**Background**

A rental firm for survey equipment needs a VTOL fixed-wing mapping drone. Its customers photograph farmland, quarries and road works, where there is no runway or room for a catapult. Crews change every week. The aircraft is packed and unpacked daily, knocked in vans and set down hard on rough ground.

**Goals**

- Take off and land vertically, standing within a square of 2.5 m.
- Fly survey lines at 18 m/s, with turns at 45° of bank.
- Carry 1 kg of payload. The firm's camera has a body of 100 x 74 x 43 mm and a lens 62 mm across and 42 mm long, which looks straight down.
- Cruise for at least 30 minutes on one battery, besides the take-off and landing.
- Be put together by one person, without tools, in ten minutes.
- Let a crew exchange a damaged wing end in the field, between any two units.

**Constraints**

- Take-off mass of no more than 10 kg, with payload.
- Every packed piece fits a van rack 1.7 m long and 0.8 m deep.
- It runs on the firm's battery packs: 22.2 V, 16 Ah, 240 A, 193 x 77 x 66 mm, 1.93 kg.
- It survives touchdown at 1 m/s and stands on a slope of 15°.
- It works on dry days from 0 to 40 °C, with dew and dust.
- 500 units a year. The maker builds small unmanned aircraft and assembles them by hand. It cannot lay up or cure composites.

---

### What the field asks, in newtons

I size everything at the 10 kg limit: 98 N.

- **Cruise.** A span of 2.17 m fits the square and gives 0.69 m² of wing. At 18 m/s the lift coefficient is 98 / (198 Pa x 0.69) = 0.72, or 1.0 in a 45° turn. The wing stalls near 1.3, so at this speed it can hardly pull more than 1.8 g. I design for 2 g.
- **Touchdown.** 10 kg at 1 m/s is 5 J, while the rotors still carry the weight.
- **Hover.** 98 N, with thrust in hand for control.

### Who lifts, who pulls

| Layout | Verdict |
|---|---|
| Four fixed lift rotors and a pusher | Four stopped propellers drag in cruise, against two |
| All four rotors tilt | Two more tilt drives, though two motors already offer 2.5 kW and cruise needs about 0.4 kW |
| Tail-sitter | Stands on rough ground with its wing upright in the wind |
| **Front pair tilts, rear pair stops** | Two stopped propellers, two tilt drives |

The front propellers are 381 mm with 254 mm pitch, which advances 18 m/s at 4,250 rpm. The rear ones only lift, so they are 457 mm with 140 mm pitch. In hover the front discs end 15 mm ahead of the wing in plan and the rear ones 14 mm behind it, which sets the rotors 791 mm apart.

The balance point lies at 28% of the mean chord, so the front pair carries 63% of the weight: 31 N each, of 50 N available. The rear rotors carry 18 N each, of 52 N that the autopilot caps at 38 N.

### A boom in the plane of the wing

A boom hung under the wing would need clamps through foam. I put a square carbon tube, 25 x 25 x 1 mm, in a gap between two wing panels. The wing's tubes pass through its side walls, so thrust goes from tube to tube. Its flat top seats the tilt housing and the rear motor mount, whose lips stop them turning.

Each side has two carbon sleeves, 14 and 12 mm across, which run 112 mm into cross tubes in the fuselage. Spars of 12 and 10 mm from the outer wing slide 236 mm into the sleeves.

- **2 g, at the root.** 87 N at 0.45 m is 39 N m. On the front sleeve alone (114 mm³) that is 340 MPa.
- **Both rotors of a boom at full thrust.** The rear sleeve takes 95 N at 190 mm: 18 N m on 70 mm³, or 257 MPa.
- **Rear rotor full, front one idling.** The tubes alone would see about 540 MPa in the rear sleeve. The glued panels share this twist, by an amount that only a proof load will show. Such tube is usually good for about 600 MPa, a factor of only 1.1. The autopilot therefore caps each rear rotor at 38 N, still twice its share in hover: 540 x 38 / 52 = 395 MPa, a factor of 1.5. The cap is set before the propellers first go on, and the sums for full throttle then err on the safe side.

### Joints that also carry current

The rack's 0.8 m depth rules out a half wing in one piece with its boom. Each wing therefore parts twice, at the root and outboard of the boom. A tongue and one thumb screw lock each parting. The outboard joint also lets a crew change a wing end without touching a rotor.

Connectors in the rib faces mate as the tubes slide home. At the root, each front controller has two 40 A contacts a pole (28 A each at full throttle) and each rear one a single contact (36 A). The front tube locates the wing; the rear one has more play, to absorb the error of their pitch.

### The tilt axis

A link would add play, so the servo drives a U-shaped aluminium rocker directly. A 3 x 7 x 3 ball bearing carries its other arm. Thrust passes through the axis and asks little torque of the servo.

- Weight, with the motor level: 0.25 kg at 53 mm and a 0.042 kg propeller at 84 mm, 0.16 N m.
- Gyroscopic moment at 8,000 rpm and 1 rad/s of roll: 5.1e-4 kg m² x 838 rad/s = 0.43 N m.
- Available: 1 N m rated, 2.9 N m at stall.

Travel runs from 0 to 105°. The 15° beyond upright give yaw in hover: 31 N x sin 15° x 0.61 m = 4.9 N m.

The control surfaces use smaller servos. The aileron is the worst case, with a hinge moment of about 198 Pa x 0.027 m² x 0.077 m x 0.25 = 0.10 N m at full throw. An 18 mm arm on a 25 mm horn makes that 0.08 N m at the worse end of its travel, against 0.16 N m rated.

### Legs that spring

Two front legs splay at 48° and a third stands under the tail. The front pair takes 79% of the landing, 2 J each. Tube of 16 x 1 mm, free over 368 mm, then sees 334 MPa. Alloy 6063-T6 yields near 215 MPa and would stay bent; 7075-T6 yields near 500 MPa.

### Body and balance

The battery lies against the nose bulkhead and the camera just behind the balance point, so 1 kg of payload moves the balance by less than 10 mm. The camera tray is 2 mm polycarbonate on foam ledges. Touchdown loads it most: the front legs push back with 2 x 203 N on 7.9 kg, so with its weight the payload sees 6.2 g, or 61 N. Half of that at 48 mm, on 48 mm³ beside the lens hole, is 31 MPa; polycarbonate yields near 60 MPa.

### Pieces and how they are made

| Pieces | Material | Process, and what it asks |
|---|---|---|
| Fuselage, wing, tail, surfaces, hatches | foam | Bead moulding; hollow wing panels split into two skins, hinge holes drilled afterwards |
| Ribs, horns, leg clamps | PA6-GF30 | Injection moulding; thin walls, 0.8° draft |
| Servo frames, wiring boxes | ABS | Injection moulding |
| Tail frame, tongues, fin foot, keepers, tail eye | PA12 | Powder printing; crossing bores need no cores |
| Tilt housings, boom inserts, motor mounts | 6061-T6 | Milling; corner radii to suit the cutter |
| Rockers, lids, propeller clamps | 5052-H32 | Laser cutting; the rocker is bent |
| Covers and cable guides; avionics tray and receiver plate | ABS; plywood | Cut flat |
| Battery and camera trays | polycarbonate | Die cutting |
| Legs | 7075-T6, 6063-T6 | Sawn and drilled tube |
| Probe holder | 6061-T6 | Turning; round about one axis |
| Pushrods | stainless steel 304 | Wire bending |
| Power and wing boards | FR4 | Circuit board making |
| Spars, sleeves, booms | carbon fibre | Bought, since the maker cannot lay up composites |

Motors, servos, propellers, autopilot, receivers and connectors are also bought.

### Leads that must move

Each speed controller lies in an aluminium insert in the boom's end, which also takes the screws of the housing or mount. The front motors' leads drop through a notch in the boom's floor and hang in a loop that the tilt takes up. The motor plug sits behind a cross wall in the insert, which takes the leads' pull.

At full throttle the aircraft draws 2 x (56 + 36) = 184 A. The pack gives 240 A. The main plug is rated for 150 A, with peaks of 300 A, so full throttle is for short bursts.

### Assembly and service

1. Glue trays, cross tubes and tail frame into one fuselage shell, then close the other on its pegs.
2. Fit the leg clamps, power board, socket ribs and legs; strap in the battery, unplugged.
3. Fit controllers, servos, rockers and motors to the booms.
4. Slide the sleeves through each boom, close the panels round them and glue on the ribs.
5. Build the outer wings and tail, with their surfaces and servos.
6. Set the 38 N cap in the autopilot, which a computer powers over USB through the open payload hatch. Strap in the camera and fit the propellers while the battery is still unplugged; then plug it in and close the hatches.

In the field the wings and tail go on with five thumb screws. The power board comes out through the battery hatch, and screwed covers open the wiring boxes and surface servos.

### Check against the brief

Two needs are missed: the model that follows lacks a fuse for each wing's motor supply and a clip for the front motor leads. No aircraft is plugged in with its propellers on until both are in.

| Target | Verdict |
|---|---|
| Vertical take-off, 2.5 m square | Square met: 2.17 x 1.50 m. Flight to be tested; the front rotors reach full thrust at 50 / 31 = 1.6 times the weight |
| 18 m/s, 45° turns | To be tested; lift coefficient 1.0 at 10 kg |
| Camera, 1 kg | Load met: tray at 31 of about 60 MPa. The lens passes the tray's 64 mm hole; whether the 58 mm port in the belly clears the picture's corners is to be tested, and the port widened if not |
| 30 minutes' cruise | To be tested. 80% of 355 Wh, less a minute's hover at 70 A, leaves 258 Wh: 39 minutes at an estimated 395 W |
| Ten minutes, no tools | No tools: met, as the propellers stay on when packed. Time: to be tested |
| Wing end exchanged | One thumb screw and one self-mating connector; the fit between any two units is to be tested |
| 10 kg | To be weighed; estimate 8 kg with the 0.42 kg camera, 8.6 kg with 1 kg of payload |
| Van rack | Met: the fuselage is largest, at 1.50 x 0.69 m |
| Daily packing, knocks in vans | Not shown: wear of the connectors and of the thumb screws' locking patches, and dents in the foam, need a trial |
| Battery pack | Met: at least 1 mm free each side |
| 1 m/s touchdown | To be tested. The front leg tubes hold if both feet land together. One leg taking the pair's 4 J would see 334 x √2 = 472 MPa, too near yield; its real share on rough ground has to be worked out before release, and the tube's wall thickened if it comes close to that. The moulded clamp and the printed tail frame over the stiff rear leg are unproven |
| 15° slope | Met: it tips forward at 23°, with the balance point about 400 mm up |
| Dew and dust, 0 to 40 °C | To be tested |
| 500 a year, no lay-up | No lay-up: met. Assembly hours: to be tested |

I accept these weak spots, except where I name a change:

- The front rotors have less thrust in hand than the rear ones.
- The tilt servos have no brake and hold only under power.
- The motor supply has no fuse; the battery plug is the only hard isolation. A fuse must go into the plus lead to each wing, at the power board; its rating has to be worked out, to clear a short before the wing's thinnest motor supply lead burns and yet never blow in a burst at 56 + 36 = 92 A, which would drop the aircraft.
- The front motors are bought with leads 112 ±4 mm long, an estimate to be tested: shorter ones bend too tightly, and longer ones hang too near the blades. A clip must hold the loop clear of the blades even when the leads are too long; its place has to be found in the same test, over the whole tilt.
- The tailplane's outer front corners lie under the rear rotors.
- Nothing is sealed for rain.

design.py (build123d, millimetres) builds the pieces and their assembly, and ends with product, the parts list, where each made piece names the folder of its shop programs. Its other words: bodies: what moves as one, the first standing still; joins: how the copies of a body hold; joints: a tree, each at 0 in the pose drawn; stops: copies that meet at the end of a range; loops: pins that close a linkage; cables: drawn only; order: each copy with the way it comes from, and how far; show: about six seconds of the product at work; carries: the load of its use; yearly: how many are made in a year; spec: the ratings, loads, sizes and flows of such a product; drives: what moves each axis; tools: tool points with their payload; balances: it walks, flies, swims or balances. Part 1 of 4:

FILE: design.py
import functools
import math
from bisect import bisect
from itertools import accumulate
from typing import NamedTuple

from build123d import *

# Tilt-rotor mapping aircraft. x runs aft, y to the right wing, z up from the floor. Handed pieces are drawn for the right side.

ADD, CUT, KEEP = Mode.ADD, Mode.SUBTRACT, Mode.INTERSECT
FAR = 1200
SIDES = (-1, 1)  # copy 1 is the left one, copy 2 the right
PLAY, EASE = 0.1, 0.3  # bond line and sliding play on diameters; room where a moulding or a raw tube has to slip in
DRAFT = 0.8  # of the injection mouldings
SLOPE = math.tan(math.radians(DRAFT))

# Fuselage rows: x, half width, belly, spine, fullness above and below, height of the widest line
FUSELAGE = [(-502, 9, 351, 369, 2, 2, 360), (-488, 20, 336, 380, 2, 2.1, 360), (-465, 33, 318, 394, 2.1, 2.3, 362),
            (-425, 49, 298, 411, 2.3, 2.5, 364), (-370, 64, 284, 423, 2.6, 2.7, 368), (-310, 73, 279, 430, 2.7, 2.8, 372),
            (-270, 77, 278, 443, 2.2, 2.9, 374), (-190, 83, 278, 468, 2.1, 3, 378), (-110, 86, 278, 479, 2.1, 3, 381),
            (-30, 88, 278, 485, 2.2, 3, 384), (100, 88, 278, 491, 2.2, 3, 385), (230, 85, 278, 487, 2.2, 3, 385),
            (370, 77, 281, 474, 2.2, 3, 384), (470, 67, 284, 463, 2.2, 2.9, 383), (570, 57, 289, 452, 2.2, 2.8, 382),
            (670, 45, 297, 436, 2.2, 2.7, 380), (750, 34, 315, 419, 2.2, 2.5, 377), (820, 23, 339, 402, 2.2, 2.4, 374),
            (870, 15, 353, 386, 2.2, 2.3, 370), (892, 12, 357, 377, 2.2, 2.2, 367)]
NOSE_X, NOSE_Z = FUSELAGE[0][0], FUSELAGE[0][6]
END_X, END_Z = FUSELAGE[-1][0], FUSELAGE[-1][6]
FOAM_WALL, ROOM_X, ROOF_Z = 7.5, (-408, 684), 444
FLOOR_RIBS, FLOOR_RIB, LEDGE, TRAY_STOP = (-365, -282, -200, -150), 10, 10, 4
NOSE_POCKET, TAIL_ROOM = (-452, 14, 330, 368), (716, 778, 818, 345)  # x, half width and heights; x of its front, step and end, and its low roof
SEAM_PEGS, SEAM_PEG = [(-462, 378), (-282, 293), (-85, 456), (200, 291), (352, 455), (480, 297), (850, 372)], (8, 6)  # x and z; diameter and length

# Hatches come off upward and aft, so that their front ends lie under a lip
HATCH_LEAN = 25
LEAN = math.tan(math.radians(HATCH_LEAN))
HATCH_WAY = Vector(LEAN, 0, 1).normalized()
HATCH_GAP = 0.4
BATTERY_SEAT, BATTERY_HATCH = 396, (-432, -143)
DECK, DECK_CROWN = [(-425, 413), (-370, 420), (-310, 425), (-225, 428)], (80, 16)  # x and height; half width and fall
CANOPY_AT, CANOPY = (-190, 400), (130, 78)
HATCH_TONGUE = (30, 14, 12)  # width, length, depth
PAYLOAD_SEAT, PAYLOAD_LEDGE = 452, 6
PAYLOAD_HATCH = [(8, 54), (150, 57), (336, 42)]  # x and half width on the seat
FINGER_ROOM = (58, 118, 54.5)  # x and half width of a gap in the ledge, beside the camera
LATCH, LATCH_TRAVEL, BOLT_D, BOLT_OUT = (30, 8, 8), 7, 3, 9
LATCH_BACK = 3.8  # from the keeper's face to the latch's
BATTERY_LATCH_Z, PAYLOAD_LATCH_Z = 474, 472
KEEPER = (10, 14, 9)

# Spine fittings
FRONT_COVER, FRONT_COVER_AT = (46, 38), Pos(-35, 0, 482.5) * Rot(0, -3.5, 0)
REAR_COVER, REAR_COVER_AT = (90, 38), Pos(507, 0, 456) * Rot(0, 6.3, 0)
SPINE_COVER_T, COVER_LIP = 1.5, 4
RECEIVER, RECEIVER_DEPTH = (26, 18, 8), 14
GNSS, GNSS_PLATE, GNSS_POST, GNSS_POST_X = (34, 28, 11), (72, 44, 3), 18, 28
GNSS_BAY_X, GNSS_X, GNSS_LEAD_X = -8, 4, -20  # the bay under its cover; receiver and lead on their plate
ANTENNA_X, ANTENNA_Z, ANTENNA_D, ANTENNA_H = 397, 477, 62, 14
ANTENNA_DENTS, ANTENNA_RIB = [(0, 0), (16, 7)], (4, 9)
MAST_AT, MAST_H, MAST_IN = Pos(546, 0, 450.5) * Rot(0, 14, 0), 113, 24
MAST_NOTCH = (39.5, 16)  # x and width, in the rear cover
PROBE_OUT, PROBE_D, PROBE_COLLAR = 56, (10, 15), 4
PROBE_IN, PROBE_SPIGOT, HOSE_BORE = 45, 11, (8, 24)
PITOT_D, PITOT_L, PITOT_OUT = 6, 104, 27
EYE_R, EYE_X, EYE_T, EYE_SPIGOT = 11, 11, 7, (18, 8)

# Bays, from the nose aft
BATTERY, BATTERY_X, BATTERY_PAD = (193, 77, 66), -311, (150, 50, 2)  # against the bulkhead, which puts the balance point at 28% of the mean chord
BATTERY_BAY = [(ROOM_X[0], 39.5), (-396, 46.5), (-320, 46.5)]  # x and half width; behind its taper it takes a 22 Ah pack
TRAY_T, BATTERY_TRAY_Z = 2, 318
BATTERY_TRAY = [(ROOM_X[0] + EASE, 34), (-340, 54), (-120, 54)]  # x and half width
BATTERY_STRAPS, STRAP_Y, STRAP_T, STRAP_SLOT = (-325, -245), 48, 1.5, 4
POWER_BOARD, POWER_X, PILLAR_H, BOARD_T, BOARD_R = (96, 90), -137, 10, 1.6, 3
POWER_HOLES = [(x, s * y) for x, y in ((-42, 27), (9, 39.5)) for s in SIDES]
POWER_PADS = {"battery": (-36, 10), "plus": (-7, 31), "minus": (-27, 37.5), "avionics": (42, -25), "servos": (42, 25)}
POWER_Z = BATTERY_TRAY_Z + TRAY_T + PILLAR_H
PILLARS = [(POWER_X + x, y) for x, y in POWER_HOLES]
BATTERY_PIN, TERMINAL, TERMINAL_PIN, LUG, LUG_TURN = 7, (9, 6), 6, (9, 16, 1, 6.4), 25  # a lug's eye, reach, thickness and barrel
QS8, XT60, MT60 = (16, 39, 22, 11), (8, 16, 16, 7.5), (13, 13, 16, 7.5)  # case of a connector's socket, and how far its plug enters
CAMERA, CAMERA_X, LENS_D, LENS_H, PORT_D = (100, 74, 43), 78, 62, 42, 58
CAMERA_TRAY, CAMERA_TRAY_Z, CAMERA_STRAP_X = (136, 116), 333, 41
AVIONICS_TRAY, AVIONICS_X, AVIONICS_Z = (170, 120, 3), 255, 369
AUTOPILOT, AUTOPILOT_X, DAMPER, DAMPERS = (95, 44, 28), 228, (10, 6), (36, 15)
RADIO, RADIO_X, RADIO_Y = (28, 50, 11), 318, 28
AIRSPEED, AIRSPEED_Z = (8, 22, 18), 334
SWITCH_AT, SWITCH_D = (300, 78, 400), 12
VENT_AT, VENT_D = (190, 392), 4
GUIDE_Y, GUIDE_T = 57, 3

# Wing rows: y, leading edge, trailing edge, height of the chord, thickness
WING_LE, WING_TE, WING_Z, WING_T = -62, 280, 430, 44
CAMBER, BLUNT = 0.19, 3  # camber as a share of the thickness; thickness of every trailing edge
STUB_Y, ROOT_Y, INNER_Y = 101, 117, 135
SPACER_Y, JOINT_Y, OUTER_Y = 373, 389, 403
FAIRING = [(42, -80, 298, 432, 62), (66, -71, 290, 431, 52), (86, -64, 284, 430, 46), (STUB_Y, WING_LE, WING_TE, WING_Z, WING_T)]
OUTER_WING = [(OUTER_Y, WING_LE, WING_TE, WING_Z, WING_T), (1010, -68, 207, 402, 32)]
WING_TIP = [OUTER_WING[1], (1034, -68, 204, 401, 31), (1055, -66, 202, 398, 27), (1070, -59, 200, 395, 20), (1080, -44, 195, 392, 11), (1085, -18, 184, 391, 4)]
WING_SKIN, LOWER_SKIN_END = 5.5, 200
SPARS = [(10, 12, 550), (145, 10, 450)]  # x, diameter, length
TUBE_WALL, TUBE_BEVEL, SPAR_START, CRADLE = 1, 0.3, 152, 7
SLEEVE_START, SLEEVE_END = 2, JOINT_Y - 1
TUBE_PLAY = (0.2, 0.5)  # of one tube in the next: the front one locates a wing, the rear one takes up the error of their pitch
OUTER_SKIN = [(-48, OUTER_Y), (198, OUTER_Y), (198, 630), (128, 630), (124, 992), (-52, 992)]
OUTER_BAYS = [(-40, -3, 412, 556), (-42, -3, 564, 708), (23, 133, 412, 512), (23, 133, 520, 620), (157, 190, 412, 620),
              (23, 121, 628, 708), (-43, 78, 716, 768), (-44, 78, 776, 824), (-44, 119, 832, 904), (-45, 118, 912, 984)]
INNER_BAYS = [(-40, -4), (24, 132), (158, 192)]
DIMPLE_D, INNER_DIMPLE, OUTER_DIMPLE = 10, (73, 249, 458.5), (64, 969, 425)  # seats of the bead fillers in the upper skins

# Ribs at the two separations of each wing
RIB_WEB, RIB_WALL, RIB_BOSS, RIB_BOSS_FOOT, ROOT_RIB_END = 2.2, 1.8, 5, 9, 218
RIB_DEPTH = {"socket": ROOT_Y - STUB_Y, "root": INNER_Y - ROOT_Y, "joint": OUTER_Y - JOINT_Y}
RIB_STAYS, RIB_DRAIN = (-25, 30, 126, 172), (3, 262)  # the drain's diameter and x
# The connectors have D-sub shells of size 4 (IEC 60807)
PLUG_X, PLUG_Z, PLUG, PLUG_SCREW, PLUG_NOSE = 77, 437, (55, 14, 10.6), 31.75, (55, 8, 6)
PLUG_FLANGE, PLUG_SEAT, PLUG_BOSS = (69.3, 1, 12.5), 4.2, 10.5  # depths under the rib's face
PLUG_PINS, WIRE_WAY = (10, 17, 24), (60, 422, 442)  # power contacts either side of the middle; width, floor and roof of the leads' way
LOCK_X, LOCK_Y, LOCK_Z = 195, 9, 421.6
TONGUE_W, TONGUE_L, TONGUE_Z = 14, 14, (426.2, 430.2)

# Wiring box in each inner panel
BOX, BOX_WALL, BOX_Z, BOX_EAR, BOX_LUG, BOX_WINDOW, BOSS_D = (70, 64), 1.6, (418, 448), 39, 7, 56, 5
WING_BOARD, WING_BOARD_Z, WING_BOARD_HOLES = (52, 56), 441, (21.5, 23.5)
WING_PADS = {"loom": 22, "drives": (-15, (5.3, 15.9))}  # y of the loom's plug; y of the four outputs, and x of the servos' and the controllers'
COVER_T = 1

# Tailplane rows as the wing's; fin rows: leading edge x, z, trailing edge x, z, thickness
TAIL_Z = 386
TAILPLANE = [(0, 662, 870, TAIL_Z, 23), (270, 726, 870, TAIL_Z, 14)]
TAIL_TIP = [TAILPLANE[1], (281, 730, 869, TAIL_Z, 12), (289, 737, 867, TAIL_Z, 8), (293, 749, 861, TAIL_Z, 3)]
TAIL_ROOT = [(650, 52), (880, 17)]
FIN_FILLET = [(560, 427, 877, 375, 40), (594, 450, 875, 410, 31), (634, 464, 873, 440, 25), (657, 480, 871, 468, 23), (667, 500, 869, 500, 22)]
FIN = [FIN_FILLET[-1], (732, 674, 854, 663, 13)]
FIN_TIP = [FIN[1], (736, 684, 853, 672, 12), (743, 692, 851, 678, 8), (755, 696, 846, 682, 3)]
FIN_SEAT = [(640, 490), (678, 441), (800, 410), (900, 410)]
TAIL_TUBE, JOINER_X, JOINER_L, FIN_SPAR_X, FIN_SPAR_Z, STRIP_W = 8, 739, 360, 723, (376, 576), 14
TAIL_SLEEVE = (9, 140)  # diameter and length, in each tailplane half
TAIL_LOCK_X, TAIL_LOCK_Z, TAIL_BLOCK, TAIL_TONGUE = 704, 306, (692, 748, 13, 378, 400), (12, 78, 6)
FIN_FOOT, FIN_FOOT_Z, LOCK_TUBE, SPAR_SOCKET, SPAR_SOCKET_Z = 12, (TAIL_Z + TAIL_TONGUE[2] / 2, 476), 9, 12.5, 418
LEAD_SOCKET, LEAD_PLUG, LEAD_PLUG_IN = (10, 4, 16), (8, 2.7, 14), 7  # three-pin servo connectors
TAIL_LEAD_X, TAIL_LEAD_Y, FIN_LEAD_X, FIN_LEAD_Z = 763.5, 17, 758, 403

# Control surfaces: hinge points close under the outer skin, a V gap that opens to the hidden side, and there a servo with its rod
GAP, BEVEL, HINGE_NOTCH, HINGE_LIFT = 0.6, 13, (3, 4), 4.5  # a notch's depth and width; how far a tail hinge lies off its panel's middle
HINGE_D, HINGE_LEAF, HINGE_DIP = 3, 20, 17
HORN_HOLE, HORN_T, HORN_ROOT, HORN_HEAD = (11, -25), 2, (7, 21), (5, 25, -1.5, 2)
SERVO, SERVO_SHAFT, SERVO_GAP, ARM = (29, 27, 13), 7, 3, 18
SERVO_FRAME, ROD_L, ROD_D, ROD_R, ROD_Y, ROD_LEG = (43, -5, 33), 50, 2, 3, 4.5, 9
AILERON_GROOVE, GROOVE_ROOF = (40, 11), 2.85  # length and width, for the servo's lead and its plug; over the servo's shaft
SERVO_MID, SERVO_LEAD = SERVO_SHAFT - SERVO[0] / 2, SERVO_SHAFT - SERVO[0] + 3.5
SERVO_SCREWS = [(SERVO_MID + s * (SERVO[0] + SERVO_FRAME[0]) / 4, SERVO_GAP + SERVO[1] / 2) for s in SIDES]

# Booms and rotors
BOOM, BOOM_WALL, BOOM_R, BOOM_Y, BOOM_Z, BOOM_X = 25, 1, 1.5, 305, 426, (-290, 562)
BOOM_TOP = BOOM_Z + BOOM / 2
LARGE_GROMMET, SLOT_GROMMET, GROMMET_WALL, GROMMET_LIP = (13, 13), (44, 12), 1.25, 0.8  # length and width of their holes
BOOM_SLOT_Z, TILT_LEAD_X = 3.5, -190
BOOM_NOTCH = (18, 18)  # length and width, in the floor's front end, where the motor's leads drop through clear of its edge
INSERT_L, INSERT_W, INSERT_H, INSERT_WEB, INSERT_LEG, INSERT_CAP, INSERT_TAPS = 90, 22.7, 22.6, 6, 2, 2, (8, 30, 70)
INSERT_TOP, INSERT_R, INSERT_BEVEL = BOOM / 2 - BOOM_WALL, 4.5, 0.4
INSERT_MOUTH, INSERT_WALL, INSERT_NOTCH = 14, 17, (13, 9)  # x of the cross wall's two faces; width and height of its notch
ESC, ESC_X, ESC_CAN = (42, 17, 7), 68, (8, 16)
ESC_Z = INSERT_TOP - INSERT_WEB - 1 - ESC[2]
ESC_PAD, MOTOR_PLUG_X = (36, 16, 13), 26.5  # the sponge is squeezed by 30% between the controller and the boom's floor
SADDLE, SADDLE_W = 2, BOOM + 0.4
TILT_X, TILT_POSE, TILT_TOP = -268, 12, 105
TILT_SERVO, TILT_NOSE, TILT_CORNER = (40, 38, 20), 10, 3.2
HOUSING_X, HOUSING_W, HOUSING_FLOOR, HOUSING_R, HOUSING_TAB, SHAFT_NOTCH = (-17, 38), 44, 4.5, 4, (54, 16), 9
TILT_Z = BOOM_TOP + HOUSING_FLOOR + TILT_SERVO[2] / 2
HOUSING_SCREWS = [BOOM_X[0] + x - TILT_X for x in INSERT_TAPS[1:]]
LEAD_NOTCH, LID_TAP, HOUSING_VENT = (7, 9), 6, (8, 11, -3)  # diameter, y and z of two holes in the rear wall
LID_T, LID_SCREWS = 1.5, [(x, y) for x in (-13.5, 34) for y in (-16, 16)]
LID_NIP = 0.3  # the servo stands this much above the housing's rim, so that the lid's screws clamp it
HOUSING_RIM = TILT_SERVO[2] / 2 - LID_NIP
ROCKER_T, ROCKER_W, ROCKER_REACH, ROCKER_H, ROCKER_EYE, DISC_CIRCLE, IDLER = 2.5, 50, 26, 32, 11, 14, (3, 7, 3)
IDLER_SEAT, DISC_HOLE = 7.03, 6  # the 683 bearing is set in its seat with retaining compound
MOTOR_CIRCLE = 25  # four M3, the usual face of 35 and 41 mm outrunners
MOTOR_BASE, MOTOR_SHAFT, SHAFT_HOLE = 7, 5, 10
FRONT_MOTOR, FRONT_SEAT, FRONT_PROP, FRONT_HUB, FRONT_POSE = (42, 48), 49, 381, 12, (-16, 40)
LOOP_AT, LOOP_R, LOOP_DIP = (-20, -21), 14, (20, 50)  # front motor leads: the loop's centre from the boom's end, its radius, and the radius and angle of their bend down from the plug
LIFT_X = BOOM_X[1] - (INSERT_TAPS[0] + INSERT_TAPS[2]) / 2
MOUNT_D, MOUNT_T, MOUNT_TAB, MOUNT_SCREW = 48, 5, 16, (INSERT_TAPS[2] - INSERT_TAPS[0]) / 2
REAR_MOTOR, REAR_SEAT, REAR_PROP, REAR_HUB, REAR_POSE = (50, 27), 30, 457, 8, (-59, -65)
PROP_SCREWS, CLAMP_D, CLAMP_T = 12, 22, 2
BLADE = [(0.035, 0.036, 8, 0), (0.12, 0.055, 6.5, 0.7), (0.25, 0.092, 5, 1), (0.4, 0.106, 4, 1), (0.6, 0.095, 3, 1),
         (0.8, 0.073, 2.2, 1), (0.94, 0.05, 1.5, 1), (1, 0.026, 1.2, 1)]  # share of the radius, chord over diameter, thickness, share of the twist

# Legs: one under the tail, and a widely splayed pair ahead of the wing
LEG_D, LEG_WALL, LEG_L, FOOT_R, REAR_LEG_X = 20, 1, 330, 11, 657
FOOT_SQUEEZE, FOOT_BARB = 0.1, 0.5  # of the plug and of its two barbs, in the leg
SOCKET_D, SOCKET_L, SOCKET_END, LEG_BOLT, BOLT_SEAT, FRAME_WEB = 25, 62, 2.5, 53, 14.5, 1.6
FRONT_LEG_D, FRONT_LEG_L, FRONT_FOOT_R, FRONT_LEG_X, LEG_SPLAY, LEG_TOP_Y = 16, 430, 9, -145, 48, 16
FRONT_SOCKET_D, FRONT_LEG_BOLT, FRONT_BOLT_SEAT, CLAMP_WEB = 22, 36, 12.5, 2.5
CLAMP_EAR, CLAMP_EAR_H, CLAMP_PEG = (14.5, 55), 5, (4, 10, 276)  # beside the leg and along it; the peg's diameter, x and z
LEG_BOX, LEG_BOX_WALL, LEG_BOX_TOP = (48, 100, 24), 2, 308  # it bears on the foam under the battery tray

CLEAR = {2: 2.4, 2.5: 2.9, 3: 3.4, 4: 4.5}
PILOT, CSK = 1.8, 6.9  # pilot of the 2.2 tapping screws; countersink of ISO 10642 M3


def brick(x0, x1, y0, y1, z0, z1, mode=ADD):
    """A block between these faces, in the part that is being built."""
    corner = (min(x0, x1), min(y0, y1), min(z0, z1))
    add(Solid.make_box(abs(x1 - x0), abs(y1 - y0), abs(z1 - z0), Plane(corner)), mode=mode)


def peg(d, a, b, mode=ADD):
    """A cylinder from a to b, in the part that is being built."""
    way = Vector(b) - Vector(a)
    add(Solid.make_cylinder(d / 2, way.length, Plane(a, z_dir=way)), mode=mode)


def pilot(a, b):
    """A moulded hole for a tapping screw, which widens from a to b."""
    way = Vector(b) - Vector(a)
    return Solid.make_cone(PILOT / 2 - 0.05, PILOT / 2 - 0.05 + way.length * SLOPE, way.length, Plane(a, z_dir=way))


def across(points, y0, y1):
    """A side profile (x, z), drawn out from y0 to y1."""
    return Solid.extrude(Face(Wire.make_polygon([(x, y0, z) for x, z in points])), Vector(0, y1 - y0, 0))


def upright(points, z0, z1):
    """A plan (x, y), drawn out from z0 to z1."""
    return Solid.extrude(Face(Wire.make_polygon([(x, y, z0) for x, y in points])), Vector(0, 0, z1 - z0))


def lengthwise(points, x0, x1):
    """A front view (y, z), drawn out from x0 to x1."""
    return Solid.extrude(Face(Wire.make_polygon([(x0, y, z) for y, z in points])), Vector(x1 - x0, 0, 0))


def drafted(x0, x1, z0, z1, y0, y1):
    """A bar along y that narrows from y0 to y1."""
    e = abs(y1 - y0) * SLOPE
    return Solid.make_loft([Wire.make_polygon([(x0 + k, y, z0 + k), (x1 - k, y, z0 + k), (x1 - k, y, z1 - k), (x0 + k, y, z1 - k)]) for y, k in ((y0, 0), (y1, e))])


def both_ways(half):
    """The plan that has these half widths."""
    return [*half, *((x, -y) for x, y in half[::-1])]


def corners(x, y):
    return [(i * x, j * y) for i in SIDES for j in SIDES]


def square(circle):
    """Four holes on a circle, at 45 degrees to the axes."""
    return corners(circle / math.sqrt(8), circle / math.sqrt(8))


def section(x, half, z0, z1, above, below, mid):
    """The fuselage's outline at x: two superellipses that meet at its widest line."""
    edges = []
    for high, power in ((z1 - mid, above), (z0 - mid, below)):
        turns = [k * math.pi / 400 for k in range(401)]
        fine = [(half * math.copysign(abs(math.cos(t)) ** (2 / power), math.cos(t)), mid + high * abs(round(math.sin(t), 12)) ** (2 / power)) for t in turns]
        run = [0, *accumulate(math.dist(a, b) for a, b in zip(fine, fine[1:]))]
        spots = [(bisect(run, s := run[-1] * k / 12) - 1, s) for k in range(1, 12)]
        between = [[a + (b - a) * (s - run[i]) / (run[i + 1] - run[i]) for a, b in zip(fine[i], fine[i + 1])] for i, s in spots]
        ways = [Vector(0, 0, math.copysign(run[-1] / 12, way * high)) for way in (1, -1)]
        edges.append(Edge.make_spline([Vector(x, *p) for p in (fine[0], *between, fine[-1])], ways, parameters=list(range(13)), scale=False))
    return Wire(edges)


def even(rows, count):
    """Rows at even steps, on curves that pass through the given ones and never overshoot them."""
    steps = [math.hypot(b[0] - a[0], max(abs(v - u) for u, v in zip(a[1:4], b[1:4]))) for a, b in zip(rows, rows[1:])]
    rates = [[(v - u) / h for u, v in zip(a, b)] for a, b, h in zip(rows, rows[1:], steps)]
    slopes = [rates[0], *([2 * p * q / (p + q) if p * q > 0 else 0 for p, q in zip(a, b)] for a, b in zip(rates, rates[1:])), rates[-1]]
    out = []
    for i in range(count):
        s, k = i * sum(steps) / (count - 1), 0
        while k < len(steps) - 1 and s > steps[k]:
            s, k = s - steps[k], k + 1
        t, h = s / steps[k], steps[k]
        out.append([(1 + 2 * t) * (1 - t) ** 2 * a + t * (1 - t) ** 2 * h * p + t * t * (3 - 2 * t) * b + t * t * (t - 1) * h * q
                    for a, b, p, q in zip(rows[k], rows[k + 1], slopes[k], slopes[k + 1])])
    return out


def foil(nose, tail, up, thick, camber=0.0, share=1.0, inset=0.0, edge=BLUNT):
    """A four-digit aerofoil with a blunt trailing edge; share cuts it short, inset moves its outline inward."""
    nose, chord, up = Vector(nose), Vector(tail) - Vector(nose), Vector(up)

    def spot(u):
        s = share * (1 - math.cos(u * math.pi / 2))
        half = 5 * thick * (0.2969 * math.sqrt(s) - 0.126 * s - 0.3516 * s ** 2 + 0.2843 * s ** 3 - 0.1036 * s ** 4) + edge / 2 * s
        mean = camber * (1 - ((s - 0.4) / (0.4 if s < 0.4 else 0.6)) ** 2)
        return complex(s * chord.length, mean + math.copysign(half, u))

    points = []
    for k in range(-10, 11):
        way = spot(k / 10 + 0.001) - spot(k / 10 - 0.001) if abs(k) < 10 else k
        p = spot(k / 10) - 1j * inset * way / abs(way) - inset * (abs(k) == 10)
        points.append(nose + chord.normalized() * p.real + up * p.imag)
    return Wire([Edge.make_spline(points, parameters=list(range(21))), Edge.make_line(points[-1], points[0])])


def wing_loft(rows, camber=CAMBER):
    return Solid.make_loft([foil((le, y, z), (te, y, z), (0, 0, 1), t, camber * t) for y, le, te, z, t in rows])


def wing_room(rows):
    """What lies inside the skins of a wing panel."""
    return Solid.make_loft([foil((le + WING_SKIN, y, z), (te - 30, y, z), (0, 0, 1), t - 2 * WING_SKIN, CAMBER * t) for y, le, te, z, t in rows])


def plain_rows(y0, y1):
    return [(y, WING_LE, WING_TE, WING_Z, WING_T) for y in (y0, y1)]


def fin_loft(rows):
    return Solid.make_loft([foil((le, 0, z0), (te, 0, z1), (0, 1, 0), t) for le, z0, te, z1, t in rows])


def left(piece):
    return piece.mirror(Plane.XZ)


def spot_of(place, x=0, y=0, z=0):
    return (place * Pos(x, y, z)).position


def way_of(place, x=0, y=0, z=0):
    return spot_of(place, x, y, z) - place.position


# ---------------------------------------------------------------- where things stand

class Surface(NamedTuple):
    """A control surface. Its frame has its origin on the hinge at the horn, x aft, y along the hinge and z away from the linkage."""
    name: str
    frame: Location
    span: tuple
    hinges: list
    depth: float  # of the servo's shaft
    side: int  # the way along y on which the servo lies
    throw: int

    @property
    def servo_x(self):
        return HORN_HOLE[0] - math.sqrt(ROD_L ** 2 - (self.depth - ARM - HORN_HOLE[1]) ** 2)

    @property
    def shaft(self):
        return self.frame * Pos(self.servo_x, 0, self.depth)

    @property
    def servo(self):
        return self.shaft * Rot(90 - 90 * self.side, 0, 0)

    @property
    def arm_pin(self):
        return self.shaft * Pos(0, 0, -ARM)

    @property
    def horn_pin(self):
        return self.frame * Pos(HORN_HOLE[0], 0, HORN_HOLE[1])

    @property
    def rod(self):
        rise = math.degrees(math.asin((HORN_HOLE[1] - self.depth + ARM) / ROD_L))
        return self.arm_pin * Rot(0, -rise, 0) * Rot(90 - 90 * self.side, 0, 0)


def surface(name, a, b, face, horn, hinges, depth, throw, side=1):
    """a and b: the hinge's inner and outer end on the right side; horn and hinges: distances from a."""
    a, b = (Vector(x, y * side, z) for x, y, z in (a, b))
    along = (b - a).normalized()
    aft = (along * side).cross(Vector(face)).normalized()
    frame = Plane(a + along * horn, x_dir=aft, z_dir=aft.cross(along * side)).location
    return Surface(name, frame, (-horn * side, ((b - a).length - horn) * side), [(h - horn) * side for h in hinges], depth, side, throw)


WORD = {-1: "left", 1: "right"}
AILERONS = [surface(f"{WORD[s]} aileron", (156, 645, 435), (150, 1003, 412), (0, 0, 1), 137, (27, 108, 250, 331), -16.5, 20, s) for s in SIDES]
ELEVATORS = [surface(f"{WORD[s]} elevator", (821, 28, TAIL_Z + HINGE_LIFT), (821, 208, TAIL_Z + HINGE_LIFT), (0, 0, 1), 18, (44, 102, 160), -6, 20, s) for s in SIDES]
RUDDER = surface("rudder", (816, -HINGE_LIFT, 412), (799, -HINGE_LIFT, 657), (0, -1, 0), 57, (26, 128, 220), -6, 25)
SURFACES = [*AILERONS, *ELEVATORS, RUDDER]


def hatch_face(x, seat, z):
    """Where a hatch's leaning end, which meets its seat at x, passes the height z."""
    return x + (z - seat) * LEAN


# A keeper's face lies on its origin, and the latch beyond it. The battery hatch carries its keeper, the payload hatch its latch, whose knob lifts it
CATCHES = [Pos(hatch_face(BATTERY_HATCH[1] - HATCH_GAP, BATTERY_SEAT, BATTERY_LATCH_Z), 0, BATTERY_LATCH_Z),
           Pos(hatch_face(PAYLOAD_HATCH[-1][0], PAYLOAD_SEAT, PAYLOAD_LATCH_Z), 0, PAYLOAD_LATCH_Z) * Rot(0, 0, 180)]
KEEPERS = [CATCHES[0], CATCHES[1] * Rot(180, 0, 0)]
LATCHES = [place * Pos(LATCH_BACK, 0, 0) for place in CATCHES]
GNSS_AT = REAR_COVER_AT * Pos(GNSS_BAY_X, 0, -GNSS_POST)
LEG_TOP_Z = FRONT_FOOT_R + FRONT_LEG_L * math.cos(math.radians(LEG_SPLAY))
LEG_CLAMPS = [Pos(FRONT_LEG_X, 0, 0) * Rot(0, 0, turn) for turn in (90, -90)]  # the front one and the rear one
CLAMP_SOCKETS = [Pos(s * LEG_TOP_Y, 0, LEG_TOP_Z) * Rot(0, -s * LEG_SPLAY, 0) for s in SIDES]
FRONT_LEGS, REAR_LEG = [LEG_CLAMPS[0] * place for place in CLAMP_SOCKETS], Pos(REAR_LEG_X, 0, FOOT_R + LEG_L)
CLAMP_EARS = [place * Pos(s * CLAMP_EAR[0], 0, -CLAMP_EAR[1]) for place in CLAMP_SOCKETS for s in SIDES]
INNER_END, SPACER_START = BOOM_Y - BOOM / 2, BOOM_Y + BOOM / 2
INNER_MID, SPACER_MID = (INNER_Y + INNER_END) / 2, (SPACER_START + SPACER_Y) / 2
PARTINGS = [(s, y) for s in SIDES for y in (ROOT_Y, JOINT_Y)]  # left root, left joint, right root, right joint
SOCKETS = [Pos(PLUG_X, s * y, PLUG_Z) * Rot(0, 0, 90 + 90 * s) for s, y in PARTINGS]
PLUGS = [place * Rot(0, 0, 180) for place in SOCKETS]
WING_LOCKS = [Pos(LOCK_X, s * (y - LOCK_Y), LOCK_Z - 0.2) * Rot(180, 0, 0) for s, y in PARTINGS]
BOXES = [Pos(PLUG_X, s * INNER_MID, 0) for s in SIDES]
WING_BOARDS = [box * Pos(0, 0, WING_BOARD_Z + BOARD_T) * Rot(0, 0, 90 - 90 * s) * Rot(180, 0, 0) for s, box in zip(SIDES, BOXES)]
BOOM_ENDS = [Pos(x, s * BOOM_Y, BOOM_Z) * Rot(0, 0, turn) for s in SIDES for x, turn in zip(BOOM_X, (0, 180))]  # left front, left rear, right front, right rear
TILTS = [Pos(TILT_X, s * BOOM_Y, TILT_Z) for s in SIDES]
ROCKERS = [place * Rot(0, TILT_POSE - 90, 0) for place in TILTS]
FRONT_MOTORS = [place * Pos(0, 0, ROCKER_REACH + ROCKER_T) for place in ROCKERS]
FRONT_ROTORS = [place * Rot(0, 0, turn) for place, turn in zip(FRONT_MOTORS, FRONT_POSE)]
MOUNTS = [Pos(LIFT_X, s * BOOM_Y, BOOM_TOP) for s in SIDES]
REAR_MOTORS = [place * Pos(0, 0, MOUNT_T) for place in MOUNTS]
REAR_ROTORS = [place * Rot(0, 0, turn) for place, turn in zip(REAR_MOTORS, REAR_POSE)]
LEAD_SOCKETS = [*(Pos(TAIL_LEAD_X, s * TAIL_LEAD_Y, TAIL_Z) * Rot(-90 * s, 0, 0) for s in SIDES), Pos(FIN_LEAD_X, 0, FIN_LEAD_Z)]
AILERON_SOCKETS = [s.shaft * Pos(SERVO_LEAD, s.side * (5 - AILERON_GROOVE[0]), GROOVE_ROOF - LEAD_SOCKET[1] / 2) * Rot(-90 * s.side, 0, 0) for s in AILERONS]
AVIONICS_TOP = AVIONICS_Z + AVIONICS_TRAY[2]
TRAY_TOP, CAMERA_Z = BATTERY_TRAY_Z + TRAY_T, CAMERA_TRAY_Z + TRAY_T
BATTERY_Z = TRAY_TOP + BATTERY_PAD[2]


# ---------------------------------------------------------------- outer bodies

@functools.cache
def fuselage_body():
    return Solid.make_loft([section(*row) for row in even(FUSELAGE, 40)])


@functools.cache
def fuselage_room():
    rows = [(x, half - FOAM_WALL, z0 + FOAM_WALL, z1 - FOAM_WALL, *rest) for x, half, z0, z1, *rest in even(FUSELAGE, 40)[2:-2]]
    return Solid.make_loft([section(*row) for row in rows])


@functools.cache
def outer_wing_body():
    return wing_loft(OUTER_WING) + wing_loft(WING_TIP)


@functools.cache
def tailplane_body():
    return wing_loft(TAILPLANE, 0) + wing_loft(TAIL_TIP, 0)


@functools.cache
def fin_body():
    return fin_loft(FIN_FILLET) + fin_loft(FIN) + fin_loft(FIN_TIP)


def beyond_tail_root():
    return upright([*TAIL_ROOT, (TAIL_ROOT[1][0], FAR), (TAIL_ROOT[0][0], FAR)], 0, FAR)


def above_fin_seat():
    return across([*FIN_SEAT, (FIN_SEAT[-1][0], FAR), (FIN_SEAT[0][0], FAR)], -100, 100)


def battery_hatch_room(gap=0.0):
    """The slanting slice of the nose that is the battery hatch, with the tongue under its front end."""
    front, rear = BATTERY_HATCH[0] + gap, BATTERY_HATCH[1] - gap
    width, length, depth = HATCH_TONGUE

    def slice_of(x0, x1, z0, z1):
        return [(hatch_face(x, BATTERY_SEAT, z), z) for x, z in ((x0, z0), (x1, z0), (x1, z1), (x0, z1))]

    with BuildPart() as room:
        add(across(slice_of(front, rear, BATTERY_SEAT, BATTERY_SEAT + 120), -120, 120))
        add(across(slice_of(front, BATTERY_HATCH[0] + length - gap, BATTERY_SEAT - depth + gap, BATTERY_SEAT), gap - width / 2, width / 2 - gap))
    return room.part


def payload_plan(inset, z):
    with BuildSketch(Plane.XY.offset(z)) as plan:
        Polygon(*both_ways(PAYLOAD_HATCH)[::-1], align=None)
        fillet(plan.vertices(), 24)
        if inset:
            offset(amount=-inset)
    return plan.sketch


def payload_hatch_room(gap=0.0):
    with BuildPart() as room:
        extrude(payload_plan(gap, PAYLOAD_SEAT), 70, dir=HATCH_WAY)
    return room.part


def latch_pocket():
    """Open above, and through to the hatch's end for the bolt."""
    with BuildPart() as pocket:
        brick(-2 * LATCH_BACK, LATCH[0] + PLAY, -LATCH[1] / 2 - PLAY, LATCH[1] / 2 + PLAY, -LATCH[2] / 2, 30)
    return pocket.part


def keeper_pocket():
    with BuildPart() as pocket:
        brick(-KEEPER[0], 12, -KEEPER[1] / 2 - PLAY, KEEPER[1] / 2 + PLAY, -KEEPER[2] / 2, 30)
    return pocket.part


# ---------------------------------------------------------------- fuselage

@functools.cache
def fuselage_outside():
    """The right half of the fuselage with its wing stub, tail stub, fin plinth and antenna plinth."""
    with BuildPart() as outside:
        add(fuselage_body())
        add(wing_loft(FAIRING))
        add(wing_loft([(12, *TAILPLANE[0][1:]), TAILPLANE[1]], 0) - beyond_tail_root())
        add(fin_loft(FIN_FILLET) - above_fin_seat())
        with Locations((ANTENNA_X, 0, ANTENNA_Z)):
            Cone(ANTENNA_D / 2 + 6, ANTENNA_D / 2 - 2, 26, rotation=(0, 0, -90), align=(Align.CENTER, Align.CENTER, Align.MAX))
        brick(-FAR, FAR, 0, FAR, 0, FAR, KEEP)
    return outside.part


def tail_web():
    x0, _, _, z0, _ = TAIL_BLOCK
    return [(REAR_LEG_X, TAIL_LOCK_Z + 8), (TAIL_LOCK_X, TAIL_LOCK_Z + 8), (TAIL_LOCK_X, z0), (x0, z0), (REAR_LEG_X, REAR_LEG.position.Z)]


def tail_frame_pocket():
    x0, x1, half, z0, z1 = TAIL_BLOCK
    top = REAR_LEG.position.Z
    with BuildPart() as pocket:
        brick(x0, x1, -half, half, z0, z1)
        peg(SOCKET_D + PLAY, (REAR_LEG_X, 0, top - SOCKET_L), (REAR_LEG_X, 0, top + SOCKET_END))
        peg(LOCK_TUBE + PLAY, (TAIL_LOCK_X, 0, TAIL_LOCK_Z), (TAIL_LOCK_X, 0, z0))
        peg(SPAR_SOCKET + PLAY, (FIN_SPAR_X, 0, FIN_SPAR_Z[0] - 3), (FIN_SPAR_X, 0, SPAR_SOCKET_Z))
        add(across(tail_web(), -FRAME_WEB, FRAME_WEB))
    return pocket.part


def cross_tube_bore(r):
    """Along y, with a funnel in the wall's inner face that finds the tube as the shell closes"""
    with BuildPart() as bore:
        with BuildSketch(Plane.YZ):
            Polygon((GUIDE_Y, 0), (STUB_Y + 2, 0), (STUB_Y + 2, r), (82, r), (GUIDE_Y, r + 5), align=None)
        revolve(axis=Axis.Y)
    return bore.part


def socket_seat():
    """A tail socket stands on its floor, which takes the push of the plug"""
    x, y = (size / 2 + PLAY / 2 for size in LEAD_SOCKET[:2])
    with BuildPart() as seat:
        brick(-x, x, -y, y, 0, 45)
    return seat.part


def seam_pegs(play=0.0):
    """Tapered pegs on the right shell; with play, their sockets in the left one"""
    d, length = SEAM_PEG
    return [Solid.make_cone((d + play) / 2, (d + play) / 2 - 1, length + 5 * play, Plane((x, 0, z), z_dir=(0, -1, 0))) for x, z in SEAM_PEGS]


@functools.cache
def fuselage_hollows():
    """All that the core forms in the right shell: the bays, and the seats, pockets and passages that open on the centre seam."""
    with BuildPart() as kept:  # foam that stays inside the wall
        brick(-FAR, ROOM_X[0], -200, 200, 0, FAR)
        front, step, end, low_roof = TAIL_ROOM
        add(across([(ROOM_X[1], 0), (front, 0), (front, low_roof), (step, low_roof), (step, FAR), (ROOM_X[1], FAR)], -200, 200))
        brick(end, FAR, -200, 200, 0, FAR)
        brick(BATTERY_HATCH[1] - 20, ANTENNA_X - 35, -200, 200, ROOF_Z, FAR)
        for x in FLOOR_RIBS:
            brick(x - FLOOR_RIB / 2, x + FLOOR_RIB / 2, -200, 200, 0, BATTERY_TRAY_Z)
            brick(x - FLOOR_RIB / 2, x + FLOOR_RIB / 2, BATTERY_TRAY[-1][1] + EASE, 200, 0, BATTERY_TRAY_Z + TRAY_STOP)
        block_end = FRONT_LEG_X + LEG_BOX[0] / 2 + FOAM_WALL
        brick(2 * FRONT_LEG_X - block_end, block_end, -200, 200, 0, LEG_BOX_TOP + FOAM_WALL - 1)
        brick(BATTERY_TRAY[-1][0] + EASE, block_end, -200, 200, 0, BATTERY_TRAY_Z + TRAY_STOP)
        for x, (length, width), z in ((CAMERA_X, CAMERA_TRAY, CAMERA_TRAY_Z), (AVIONICS_X, AVIONICS_TRAY[:2], AVIONICS_Z)):  # ledges with stops round the trays
            brick(x - length / 2 - 5, x + length / 2 + 5, width / 2 - LEDGE, 200, z - LEDGE + 2, z + TRAY_STOP)
            brick(x - length / 2 - EASE, x + length / 2 + EASE, 0, width / 2 + EASE, z, z + TRAY_STOP, CUT)
        for x, z in SEAM_PEGS:
            peg(2 * SEAM_PEG[0], (x, -200, z), (x, 200, z))
        brick(REAR_LEG_X - 22, ROOM_X[1], -200, 200, 0, REAR_LEG.position.Z + 8)
        with Locations(GNSS_AT):
            brick(-GNSS_PLATE[0] / 2 - 6, GNSS_PLATE[0] / 2 + 28, -200, 200, -GNSS_PLATE[2] - 6, 60)
    with BuildPart() as bays:
        add(fuselage_room())
        brick(-FAR, FAR, -2, FAR, 0, FAR, KEEP)
        add(kept.part, mode=CUT)
    with BuildPart() as seats:
        add(battery_hatch_room())
        add(payload_hatch_room())
        extrude(payload_plan(PAYLOAD_LEDGE, ROOF_Z - 2), PAYLOAD_SEAT - ROOF_Z + 2)
        brick(*FINGER_ROOM[:2], -2, FINGER_ROOM[2], ROOF_Z - 2, PAYLOAD_SEAT)
        add([LATCHES[0] * latch_pocket(), CATCHES[1] * keeper_pocket()])
        add(upright(both_ways(BATTERY_BAY), TRAY_TOP, BATTERY_SEAT))
        # the airspeed sensor's pocket, and a groove for its lead in the bulkhead
        x, half, z0, z1 = NOSE_POCKET
        brick(x, ROOM_X[0] + 2, -2, half, z0, z1)
        brick(ROOM_X[0] - 6, ROOM_X[0] + 2, -2, 44, NOSE_Z - 3, NOSE_Z + 3)
        # receiver pocket and satellite pocket under their covers
        for place, (length, width), x, depth in ((FRONT_COVER_AT, FRONT_COVER, 0, RECEIVER_DEPTH), (REAR_COVER_AT, REAR_COVER, GNSS_BAY_X, GNSS_POST)):
            with BuildSketch(Plane(place)):
                RectangleRounded(length + 0.4, width + 0.4, 4.2)
            extrude(amount=10)
            with BuildSketch(Plane(place * Pos(x, 0, 0))):
                RectangleRounded(length + 2 * x - 2 * COVER_LIP, width - 2 * COVER_LIP, 3)
            extrude(amount=-depth)
        with Locations(FRONT_COVER_AT):
            brick(9, FRONT_COVER[0] / 2 - COVER_LIP, -4, 4, -45, -RECEIVER_DEPTH)
        with Locations(GNSS_AT):
            brick(-GNSS_PLATE[0] / 2 - PLAY, GNSS_PLATE[0] / 2 + PLAY, -GNSS_PLATE[1] / 2 - PLAY, GNSS_PLATE[1] / 2 + PLAY, -GNSS_PLATE[2], 0)
            brick(-GNSS_POST_X - 5, GNSS_POST_X + 5, -8, 8, -14, -GNSS_PLATE[2])
        peg(8, (ANTENNA_X, 0, ANTENNA_Z - 30), (ANTENNA_X, 0, ANTENNA_Z + 2))
        with Locations(MAST_AT):
            peg(8 + PLAY, (0, 0, -34), (0, 0, 0))
            peg(15, (0, 0, 0), (0, 0, 10))
        peg(PROBE_SPIGOT + PLAY, (NOSE_X - 1, 0, NOSE_Z), (NOSE_POCKET[0] + 2, 0, NOSE_Z))
        peg(PORT_D, (CAMERA_X, 0, 270), (CAMERA_X, 0, 295))
        peg(VENT_D, (VENT_AT[0], 0, VENT_AT[1]), (VENT_AT[0], STUB_Y, VENT_AT[1]))
        # cross tubes and the way to the wing plug
        for x, d, _ in SPARS:
            add(Pos(x, 0, WING_Z) * cross_tube_bore(d / 2 + 2 * TUBE_WALL + PLAY / 2))
        brick(PLUG_X - WIRE_WAY[0] / 2, PLUG_X + WIRE_WAY[0] / 2, -2, STUB_Y + 2, PLUG_Z - 11, PLUG_Z + 6)
        brick(FRONT_LEG_X - LEG_BOX[0] / 2, FRONT_LEG_X + LEG_BOX[0] / 2, -2, LEG_BOX[1] / 2, 270, LEG_BOX_TOP)
        # tail: frame, tongues, joiner, fin foot, lock screw and servo leads
        add(tail_frame_pocket())
        brick(TAIL_LOCK_X - TAIL_TONGUE[0] / 2 - 0.3, TAIL_LOCK_X + TAIL_TONGUE[0] / 2 + 0.3, -2, 60, TAIL_Z - TAIL_TONGUE[2] / 2 - 0.3, TAIL_Z + TAIL_TONGUE[2] / 2 + 0.3)
        peg(TAIL_TUBE + PLAY, (JOINER_X, -2, TAIL_Z), (JOINER_X, 60, TAIL_Z))
        brick(TAIL_LOCK_X - 7, TAIL_LOCK_X + 7, -7, 7, TAIL_BLOCK[4], 450)
        peg(TAIL_TUBE + 0.4, (FIN_SPAR_X, 0, TAIL_BLOCK[4]), (FIN_SPAR_X, 0, 450))
        peg(22, (TAIL_LOCK_X, 0, 290), (TAIL_LOCK_X, 0, TAIL_LOCK_Z))
        brick(ROOM_X[1] - 2, TAIL_LEAD_X + 7, -16, 16, 352, 372)
        brick(FIN_LEAD_X - LEAD_SOCKET[0] / 2, TAIL_LEAD_X + 7, -11, 11, 372, TAIL_Z + 4)
        brick(TAIL_LEAD_X - 3, TAIL_LEAD_X + 3, -2, TAIL_LEAD_Y, TAIL_Z - 1.5, TAIL_Z + 1.5)
        brick(FIN_LEAD_X - 3, FIN_LEAD_X + 3, -1.5, 1.5, TAIL_Z, FIN_LEAD_Z)
        add(LEAD_SOCKETS[2] * socket_seat())
        brick(END_X - EYE_SPIGOT[0], END_X + 2, -EYE_SPIGOT[1] / 2, EYE_SPIGOT[1] / 2, END_Z - EYE_T / 2, END_Z + EYE_T / 2)
    return bays.part, seats.part


def switch_seat():
    """For the safety switch in the right side"""
    x, y, z = SWITCH_AT
    with BuildPart() as seat:
        peg(SWITCH_D + PLAY, (x, y - 20, z), (x, y, z))
        peg(SWITCH_D + 5, (x, y, z), (x, y + 20, z))
    return seat.part


@functools.cache
def fuselage_shell():
    with BuildPart() as shell:
        add(fuselage_outside())
        for hollow in fuselage_hollows():
            add(hollow, mode=CUT)
        add(LEAD_SOCKETS[1] * socket_seat(), mode=CUT)
    return shell.part


def make_right_fuselage_shell():
    with BuildPart() as shell:
        add(fuselage_shell())
        add(seam_pegs())
        add(switch_seat(), mode=CUT)
    return shell.part


def make_left_fuselage_shell():
    with BuildPart() as shell:
        add(left(fuselage_shell()))
        add(seam_pegs(PLAY), mode=CUT)
    return shell.part


def above_deck():
    """The nose is flattened to a crowned deck, from which the canopy rises with a crease."""
    half, fall = DECK_CROWN
    with BuildPart() as above:
        for x, z in DECK:
            with BuildSketch(Plane.YZ.offset(x)):
                with BuildLine():
                    ThreePointArc((-half, z - fall), (0, z), (half, z - fall))
                    Polyline((half, z - fall), (half, z + 60), (-half, z + 60), (-half, z - fall))
                make_face()
        loft()
        with BuildSketch(Plane.XZ):
            with Locations(CANOPY_AT):
                Ellipse(*CANOPY)
                Rectangle(FAR, FAR, align=(Align.CENTER, Align.MIN), mode=CUT)
        revolve(axis=Axis((0, 0, CANOPY_AT[1]), (1, 0, 0)), mode=CUT)
    return above.part


def make_battery_hatch():
    with BuildPart() as inside:
        add(fuselage_room())
        brick(BATTERY_HATCH[0] + 30, BATTERY_HATCH[1] - 10, -FAR, FAR, BATTERY_SEAT - 5, FAR, KEEP)
        add(Pos(FOAM_WALL, 0, -FOAM_WALL) * above_deck(), mode=CUT)
    with BuildPart() as hatch:
        add(fuselage_body())
        add(battery_hatch_room(HATCH_GAP), mode=KEEP)
        add(above_deck(), mode=CUT)
        add(inside.part, mode=CUT)
        add(CATCHES[0] * keeper_pocket(), mode=CUT)
    return hatch.part


def make_payload_hatch():
    with BuildPart() as inside:
        extrude(payload_plan(PAYLOAD_LEDGE + 4, PAYLOAD_SEAT - 1), 60)
        brick(PAYLOAD_HATCH[0][0] + 28, PAYLOAD_HATCH[-1][0] - LATCH[0] - 3, -FAR, FAR, 0, FAR, KEEP)
        add(fuselage_room(), mode=KEEP)
    with BuildPart() as hatch:
        add(fuselage_body())
        add(payload_hatch_room(HATCH_GAP), mode=KEEP)
        add(inside.part, mode=CUT)
        add(LATCHES[1] * latch_pocket(), mode=CUT)
    return hatch.part


def make_latch_keeper():
    length, width, height = KEEPER
    with BuildPart() as keeper:
        add(across([(-length, -height / 2), (-LEAN * height / 2, -height / 2), (LEAN * height / 2, height / 2), (-length, height / 2)], -width / 2, width / 2))
        peg(BOLT_D + 0.4, (-length, 0, 0), (length, 0, 0), CUT)
    return keeper.part


def make_latch_body():
    """Sprung hatch latch: the bolt leaves its face at x = 0 toward -x."""
    length, width, height = LATCH
    with BuildPart() as body:
        brick(0, length, -width / 2, width / 2, -height / 2, height / 2)
        peg(BOLT_D + 0.2, (0, 0, 0), (length - 2, 0, 0), CUT)
        brick(5, 7.4 + LATCH_TRAVEL, -1.4, 1.4, 0, height, CUT)
    return body.part


def make_latch_bolt():
    with BuildPart() as bolt:
        peg(BOLT_D, (-BOLT_OUT, 0, 0), (18, 0, 0))
        chamfer(bolt.edges().filter_by(GeomType.CIRCLE).sort_by(Axis.X)[0], 0.7)
        peg(2.4, (6.2, 0, 0), (6.2, 0, 7))
        peg(5, (6.2, 0, 7), (6.2, 0, 17))
    return bolt.part


def make_front_cover():
    with BuildPart() as cover:
        with BuildSketch():
            RectangleRounded(*FRONT_COVER, 4)
        extrude(amount=SPINE_COVER_T)
    return cover.part

def make_rear_cover():
    x, width = MAST_NOTCH
    with BuildPart() as cover:
        with BuildSketch():
            RectangleRounded(*REAR_COVER, 4)
            with Locations([(GNSS_BAY_X + s * GNSS_POST_X, 0) for s in SIDES]):
                Circle(CLEAR[3] / 2, mode=CUT)
            with Locations((x + width / 2, 0)):
                SlotCenterToCenter(width, width, mode=CUT)
        extrude(amount=SPINE_COVER_T)
    return cover.part


def make_receiver_plate():
    with BuildPart() as plate:
        with BuildSketch():
            RectangleRounded(*GNSS_PLATE[:2], 3)
            with GridLocations(2 * GNSS_POST_X, 0, 2, 1):
                Circle(CLEAR[3] / 2, mode=CUT)
            with Locations((GNSS_LEAD_X, 0)):
                SlotOverall(14, 6, rotation=90, mode=CUT)
        extrude(amount=GNSS_PLATE[2])
    return plate.part


def make_battery_tray():
    with BuildPart() as tray:
        with BuildSketch() as plan:
            Polygon(*both_ways(BATTERY_TRAY)[::-1], align=None)
            fillet(plan.vertices(), 6)
            with Locations([(x, s * STRAP_Y) for x in BATTERY_STRAPS for s in SIDES]):
                SlotOverall(26, STRAP_SLOT, mode=CUT)
            with Locations(PILLARS):
                Circle(CLEAR[3] / 2, mode=CUT)
        extrude(amount=TRAY_T)
    return tray.part


def make_camera_tray():
    with BuildPart() as tray:
        with BuildSketch():
            RectangleRounded(*CAMERA_TRAY, 4)
            Circle(LENS_D / 2 + 1, mode=CUT)
            with Locations(corners(CAMERA_STRAP_X, (CAMERA[1] + STRAP_SLOT) / 2)):
                SlotOverall(18, STRAP_SLOT, mode=CUT)
        extrude(amount=TRAY_T)
    return tray.part


def make_avionics_tray():
    with BuildPart() as tray:
        with BuildSketch():
            RectangleRounded(*AVIONICS_TRAY[:2], 4)
            with Locations([(x - 20, y) for x, y in corners(28, 37)]):
                SlotOverall(46, 16, mode=CUT)
            with Locations((AUTOPILOT_X - AVIONICS_X, 0)):
                SlotOverall(50, 24, mode=CUT)
        extrude(amount=AVIONICS_TRAY[2])
    return tray.part


def make_cable_guide():
    """A ladder on the two cross tubes, behind which the leads run clear of the camera"""
    (front, front_d, _), (rear, rear_d, _) = SPARS
    with BuildPart() as guide:
        with BuildSketch():
            with Locations(((front + rear) / 2, -8)):
                RectangleRounded(rear - front + 26, 40, 8)
                with GridLocations(36, 0, 3, 1):
                    RectangleRounded(28, 26, 4, mode=CUT)
            for x, d in ((front, front_d), (rear, rear_d)):
                with Locations((x, 0)):
                    Circle(d / 2 + 2 * TUBE_WALL + PLAY, mode=CUT)
        extrude(amount=GUIDE_T)
    return guide.part


def make_probe_holder():
    """Along z, which points forward; its shoulder at z = 0 bears on the nose, and the hoses leave through its spigot."""
    (tip, root), (bore, depth) = PROBE_D, HOSE_BORE
    point = bore / 2 * math.tan(math.radians(20))
    with BuildPart() as holder:
        with BuildSketch(Plane.XZ):
            Polygon((0, -PROBE_IN), (PROBE_SPIGOT / 2 - 0.5, -PROBE_IN), (PROBE_SPIGOT / 2, 0.5 - PROBE_IN), (PROBE_SPIGOT / 2, 0), (root / 2, 0),
                    (root / 2, PROBE_COLLAR), (tip / 2, PROBE_OUT - 0.5), (tip / 2 - 0.5, PROBE_OUT), (0, PROBE_OUT), align=None)
        revolve(axis=Axis.Z)
        with BuildSketch(Plane.XZ):
            with Locations((0, -PROBE_IN)):
                Polygon((0, 0), (bore / 2, 0), (bore / 2, depth), (0, depth + point), align=None)
        revolve(axis=Axis.Z, mode=CUT)
        peg(PITOT_D + PLAY, (0, 0, -PROBE_IN), (0, 0, PROBE_OUT), CUT)
    return holder.part


def make_tail_eye():
    """Tie-down eye at the end of the tail cone."""
    with BuildPart() as eye:
        with BuildSketch():
            with Locations((EYE_X, 0)):
                Circle(EYE_R - 0.5)
            Rectangle(EYE_X, 2 * EYE_R - 1, align=(Align.MIN, Align.CENTER))
            Rectangle(EYE_SPIGOT[0] - 1, EYE_SPIGOT[1], align=(Align.MAX, Align.CENTER))
            with Locations((EYE_X, 0)):
                Circle(4.5, mode=CUT)
        extrude(amount=EYE_T / 2, both=True)
        chamfer(eye.edges().filter_by(GeomType.CIRCLE).filter_by(lambda e: e.radius < 5), 1)
    return eye.part


# ---------------------------------------------------------------- legs

def trough(d, z0, z1):
    """Half a cylinder about z on the side of +y, with draft on its ends."""
    r, e = d / 2, d / 2 * SLOPE
    with BuildPart() as half:
        peg(d, (0, 0, z0), (0, 0, z1))
        add(lengthwise([(0, z0), (r + 1, z0 + e), (r + 1, z1 - e), (0, z1)], -d, d), mode=KEEP)
    return half.part


def leg_bore():
    r = FRONT_LEG_D / 2
    with BuildPart() as bore:
        add(trough(FRONT_LEG_D + EASE, -SOCKET_L - 2, r * SLOPE))
        with Locations((0, 0, -SOCKET_L - 0.2)):
            Cone(r + 1.1, r + 0.1, 1, 180, align=None)
    return bore.part


def clamp_peg(s, play=0.0):
    """Each half has a peg on one side (s = 1) and its hole on the other."""
    d, x, z = CLAMP_PEG
    return Solid.make_cylinder((d + play) / 2, CLAMP_WEB, Plane((s * x, 0, z), z_dir=(0, -s, 0)))


def make_leg_clamp():
    """Two of them, bolted back to back, hold the front legs and are bonded into the belly. Their web ties one socket to the other"""
    (depth, half), top, low = (size / 2 for size in LEG_BOX[:2]), LEG_BOX_TOP, LEG_BOX_TOP - LEG_BOX[2]
    wall, (ear, along) = LEG_BOX_WALL, CLAMP_EAR
    rim = [spot_of(CLAMP_SOCKETS[1], x, 0, -z) for x, z in ((ear + 5, along - 6), (ear + 5, along + 6), (-ear - 5, along + 6), (-ear - 5, 22))]
    web = [(half - 1, low + 1), *((p.X, p.Z) for p in rim)]
    with BuildPart() as clamp:
        add(drafted(-half, half, low, top, 0, depth))
        add(drafted(wall - half, half - wall, low + wall, top - wall, depth, CLAMP_WEB), mode=CUT)
        add(across([*web, *((-x, z) for x, z in web[::-1])], 0, CLAMP_WEB))
        for place in CLAMP_SOCKETS:
            add(place * trough(FRONT_SOCKET_D, -SOCKET_L, SOCKET_END))
            with Locations(place):
                peg(8, (0, FRONT_LEG_D / 2, -FRONT_LEG_BOLT), (0, FRONT_BOLT_SEAT, -FRONT_LEG_BOLT))
                peg(CLEAR[3], (0, 0, -FRONT_LEG_BOLT), (0, FRONT_SOCKET_D, -FRONT_LEG_BOLT), CUT)
            add(place * leg_bore(), mode=CUT)
        with Locations(CLAMP_EARS):
            peg(8, (0, 0, 0), (0, CLAMP_EAR_H, 0))
            peg(CLEAR[3], (0, 0, 0), (0, CLAMP_EAR_H, 0), CUT)
        add(clamp_peg(1))
        add(clamp_peg(-1, PLAY), mode=CUT)
    return clamp.part
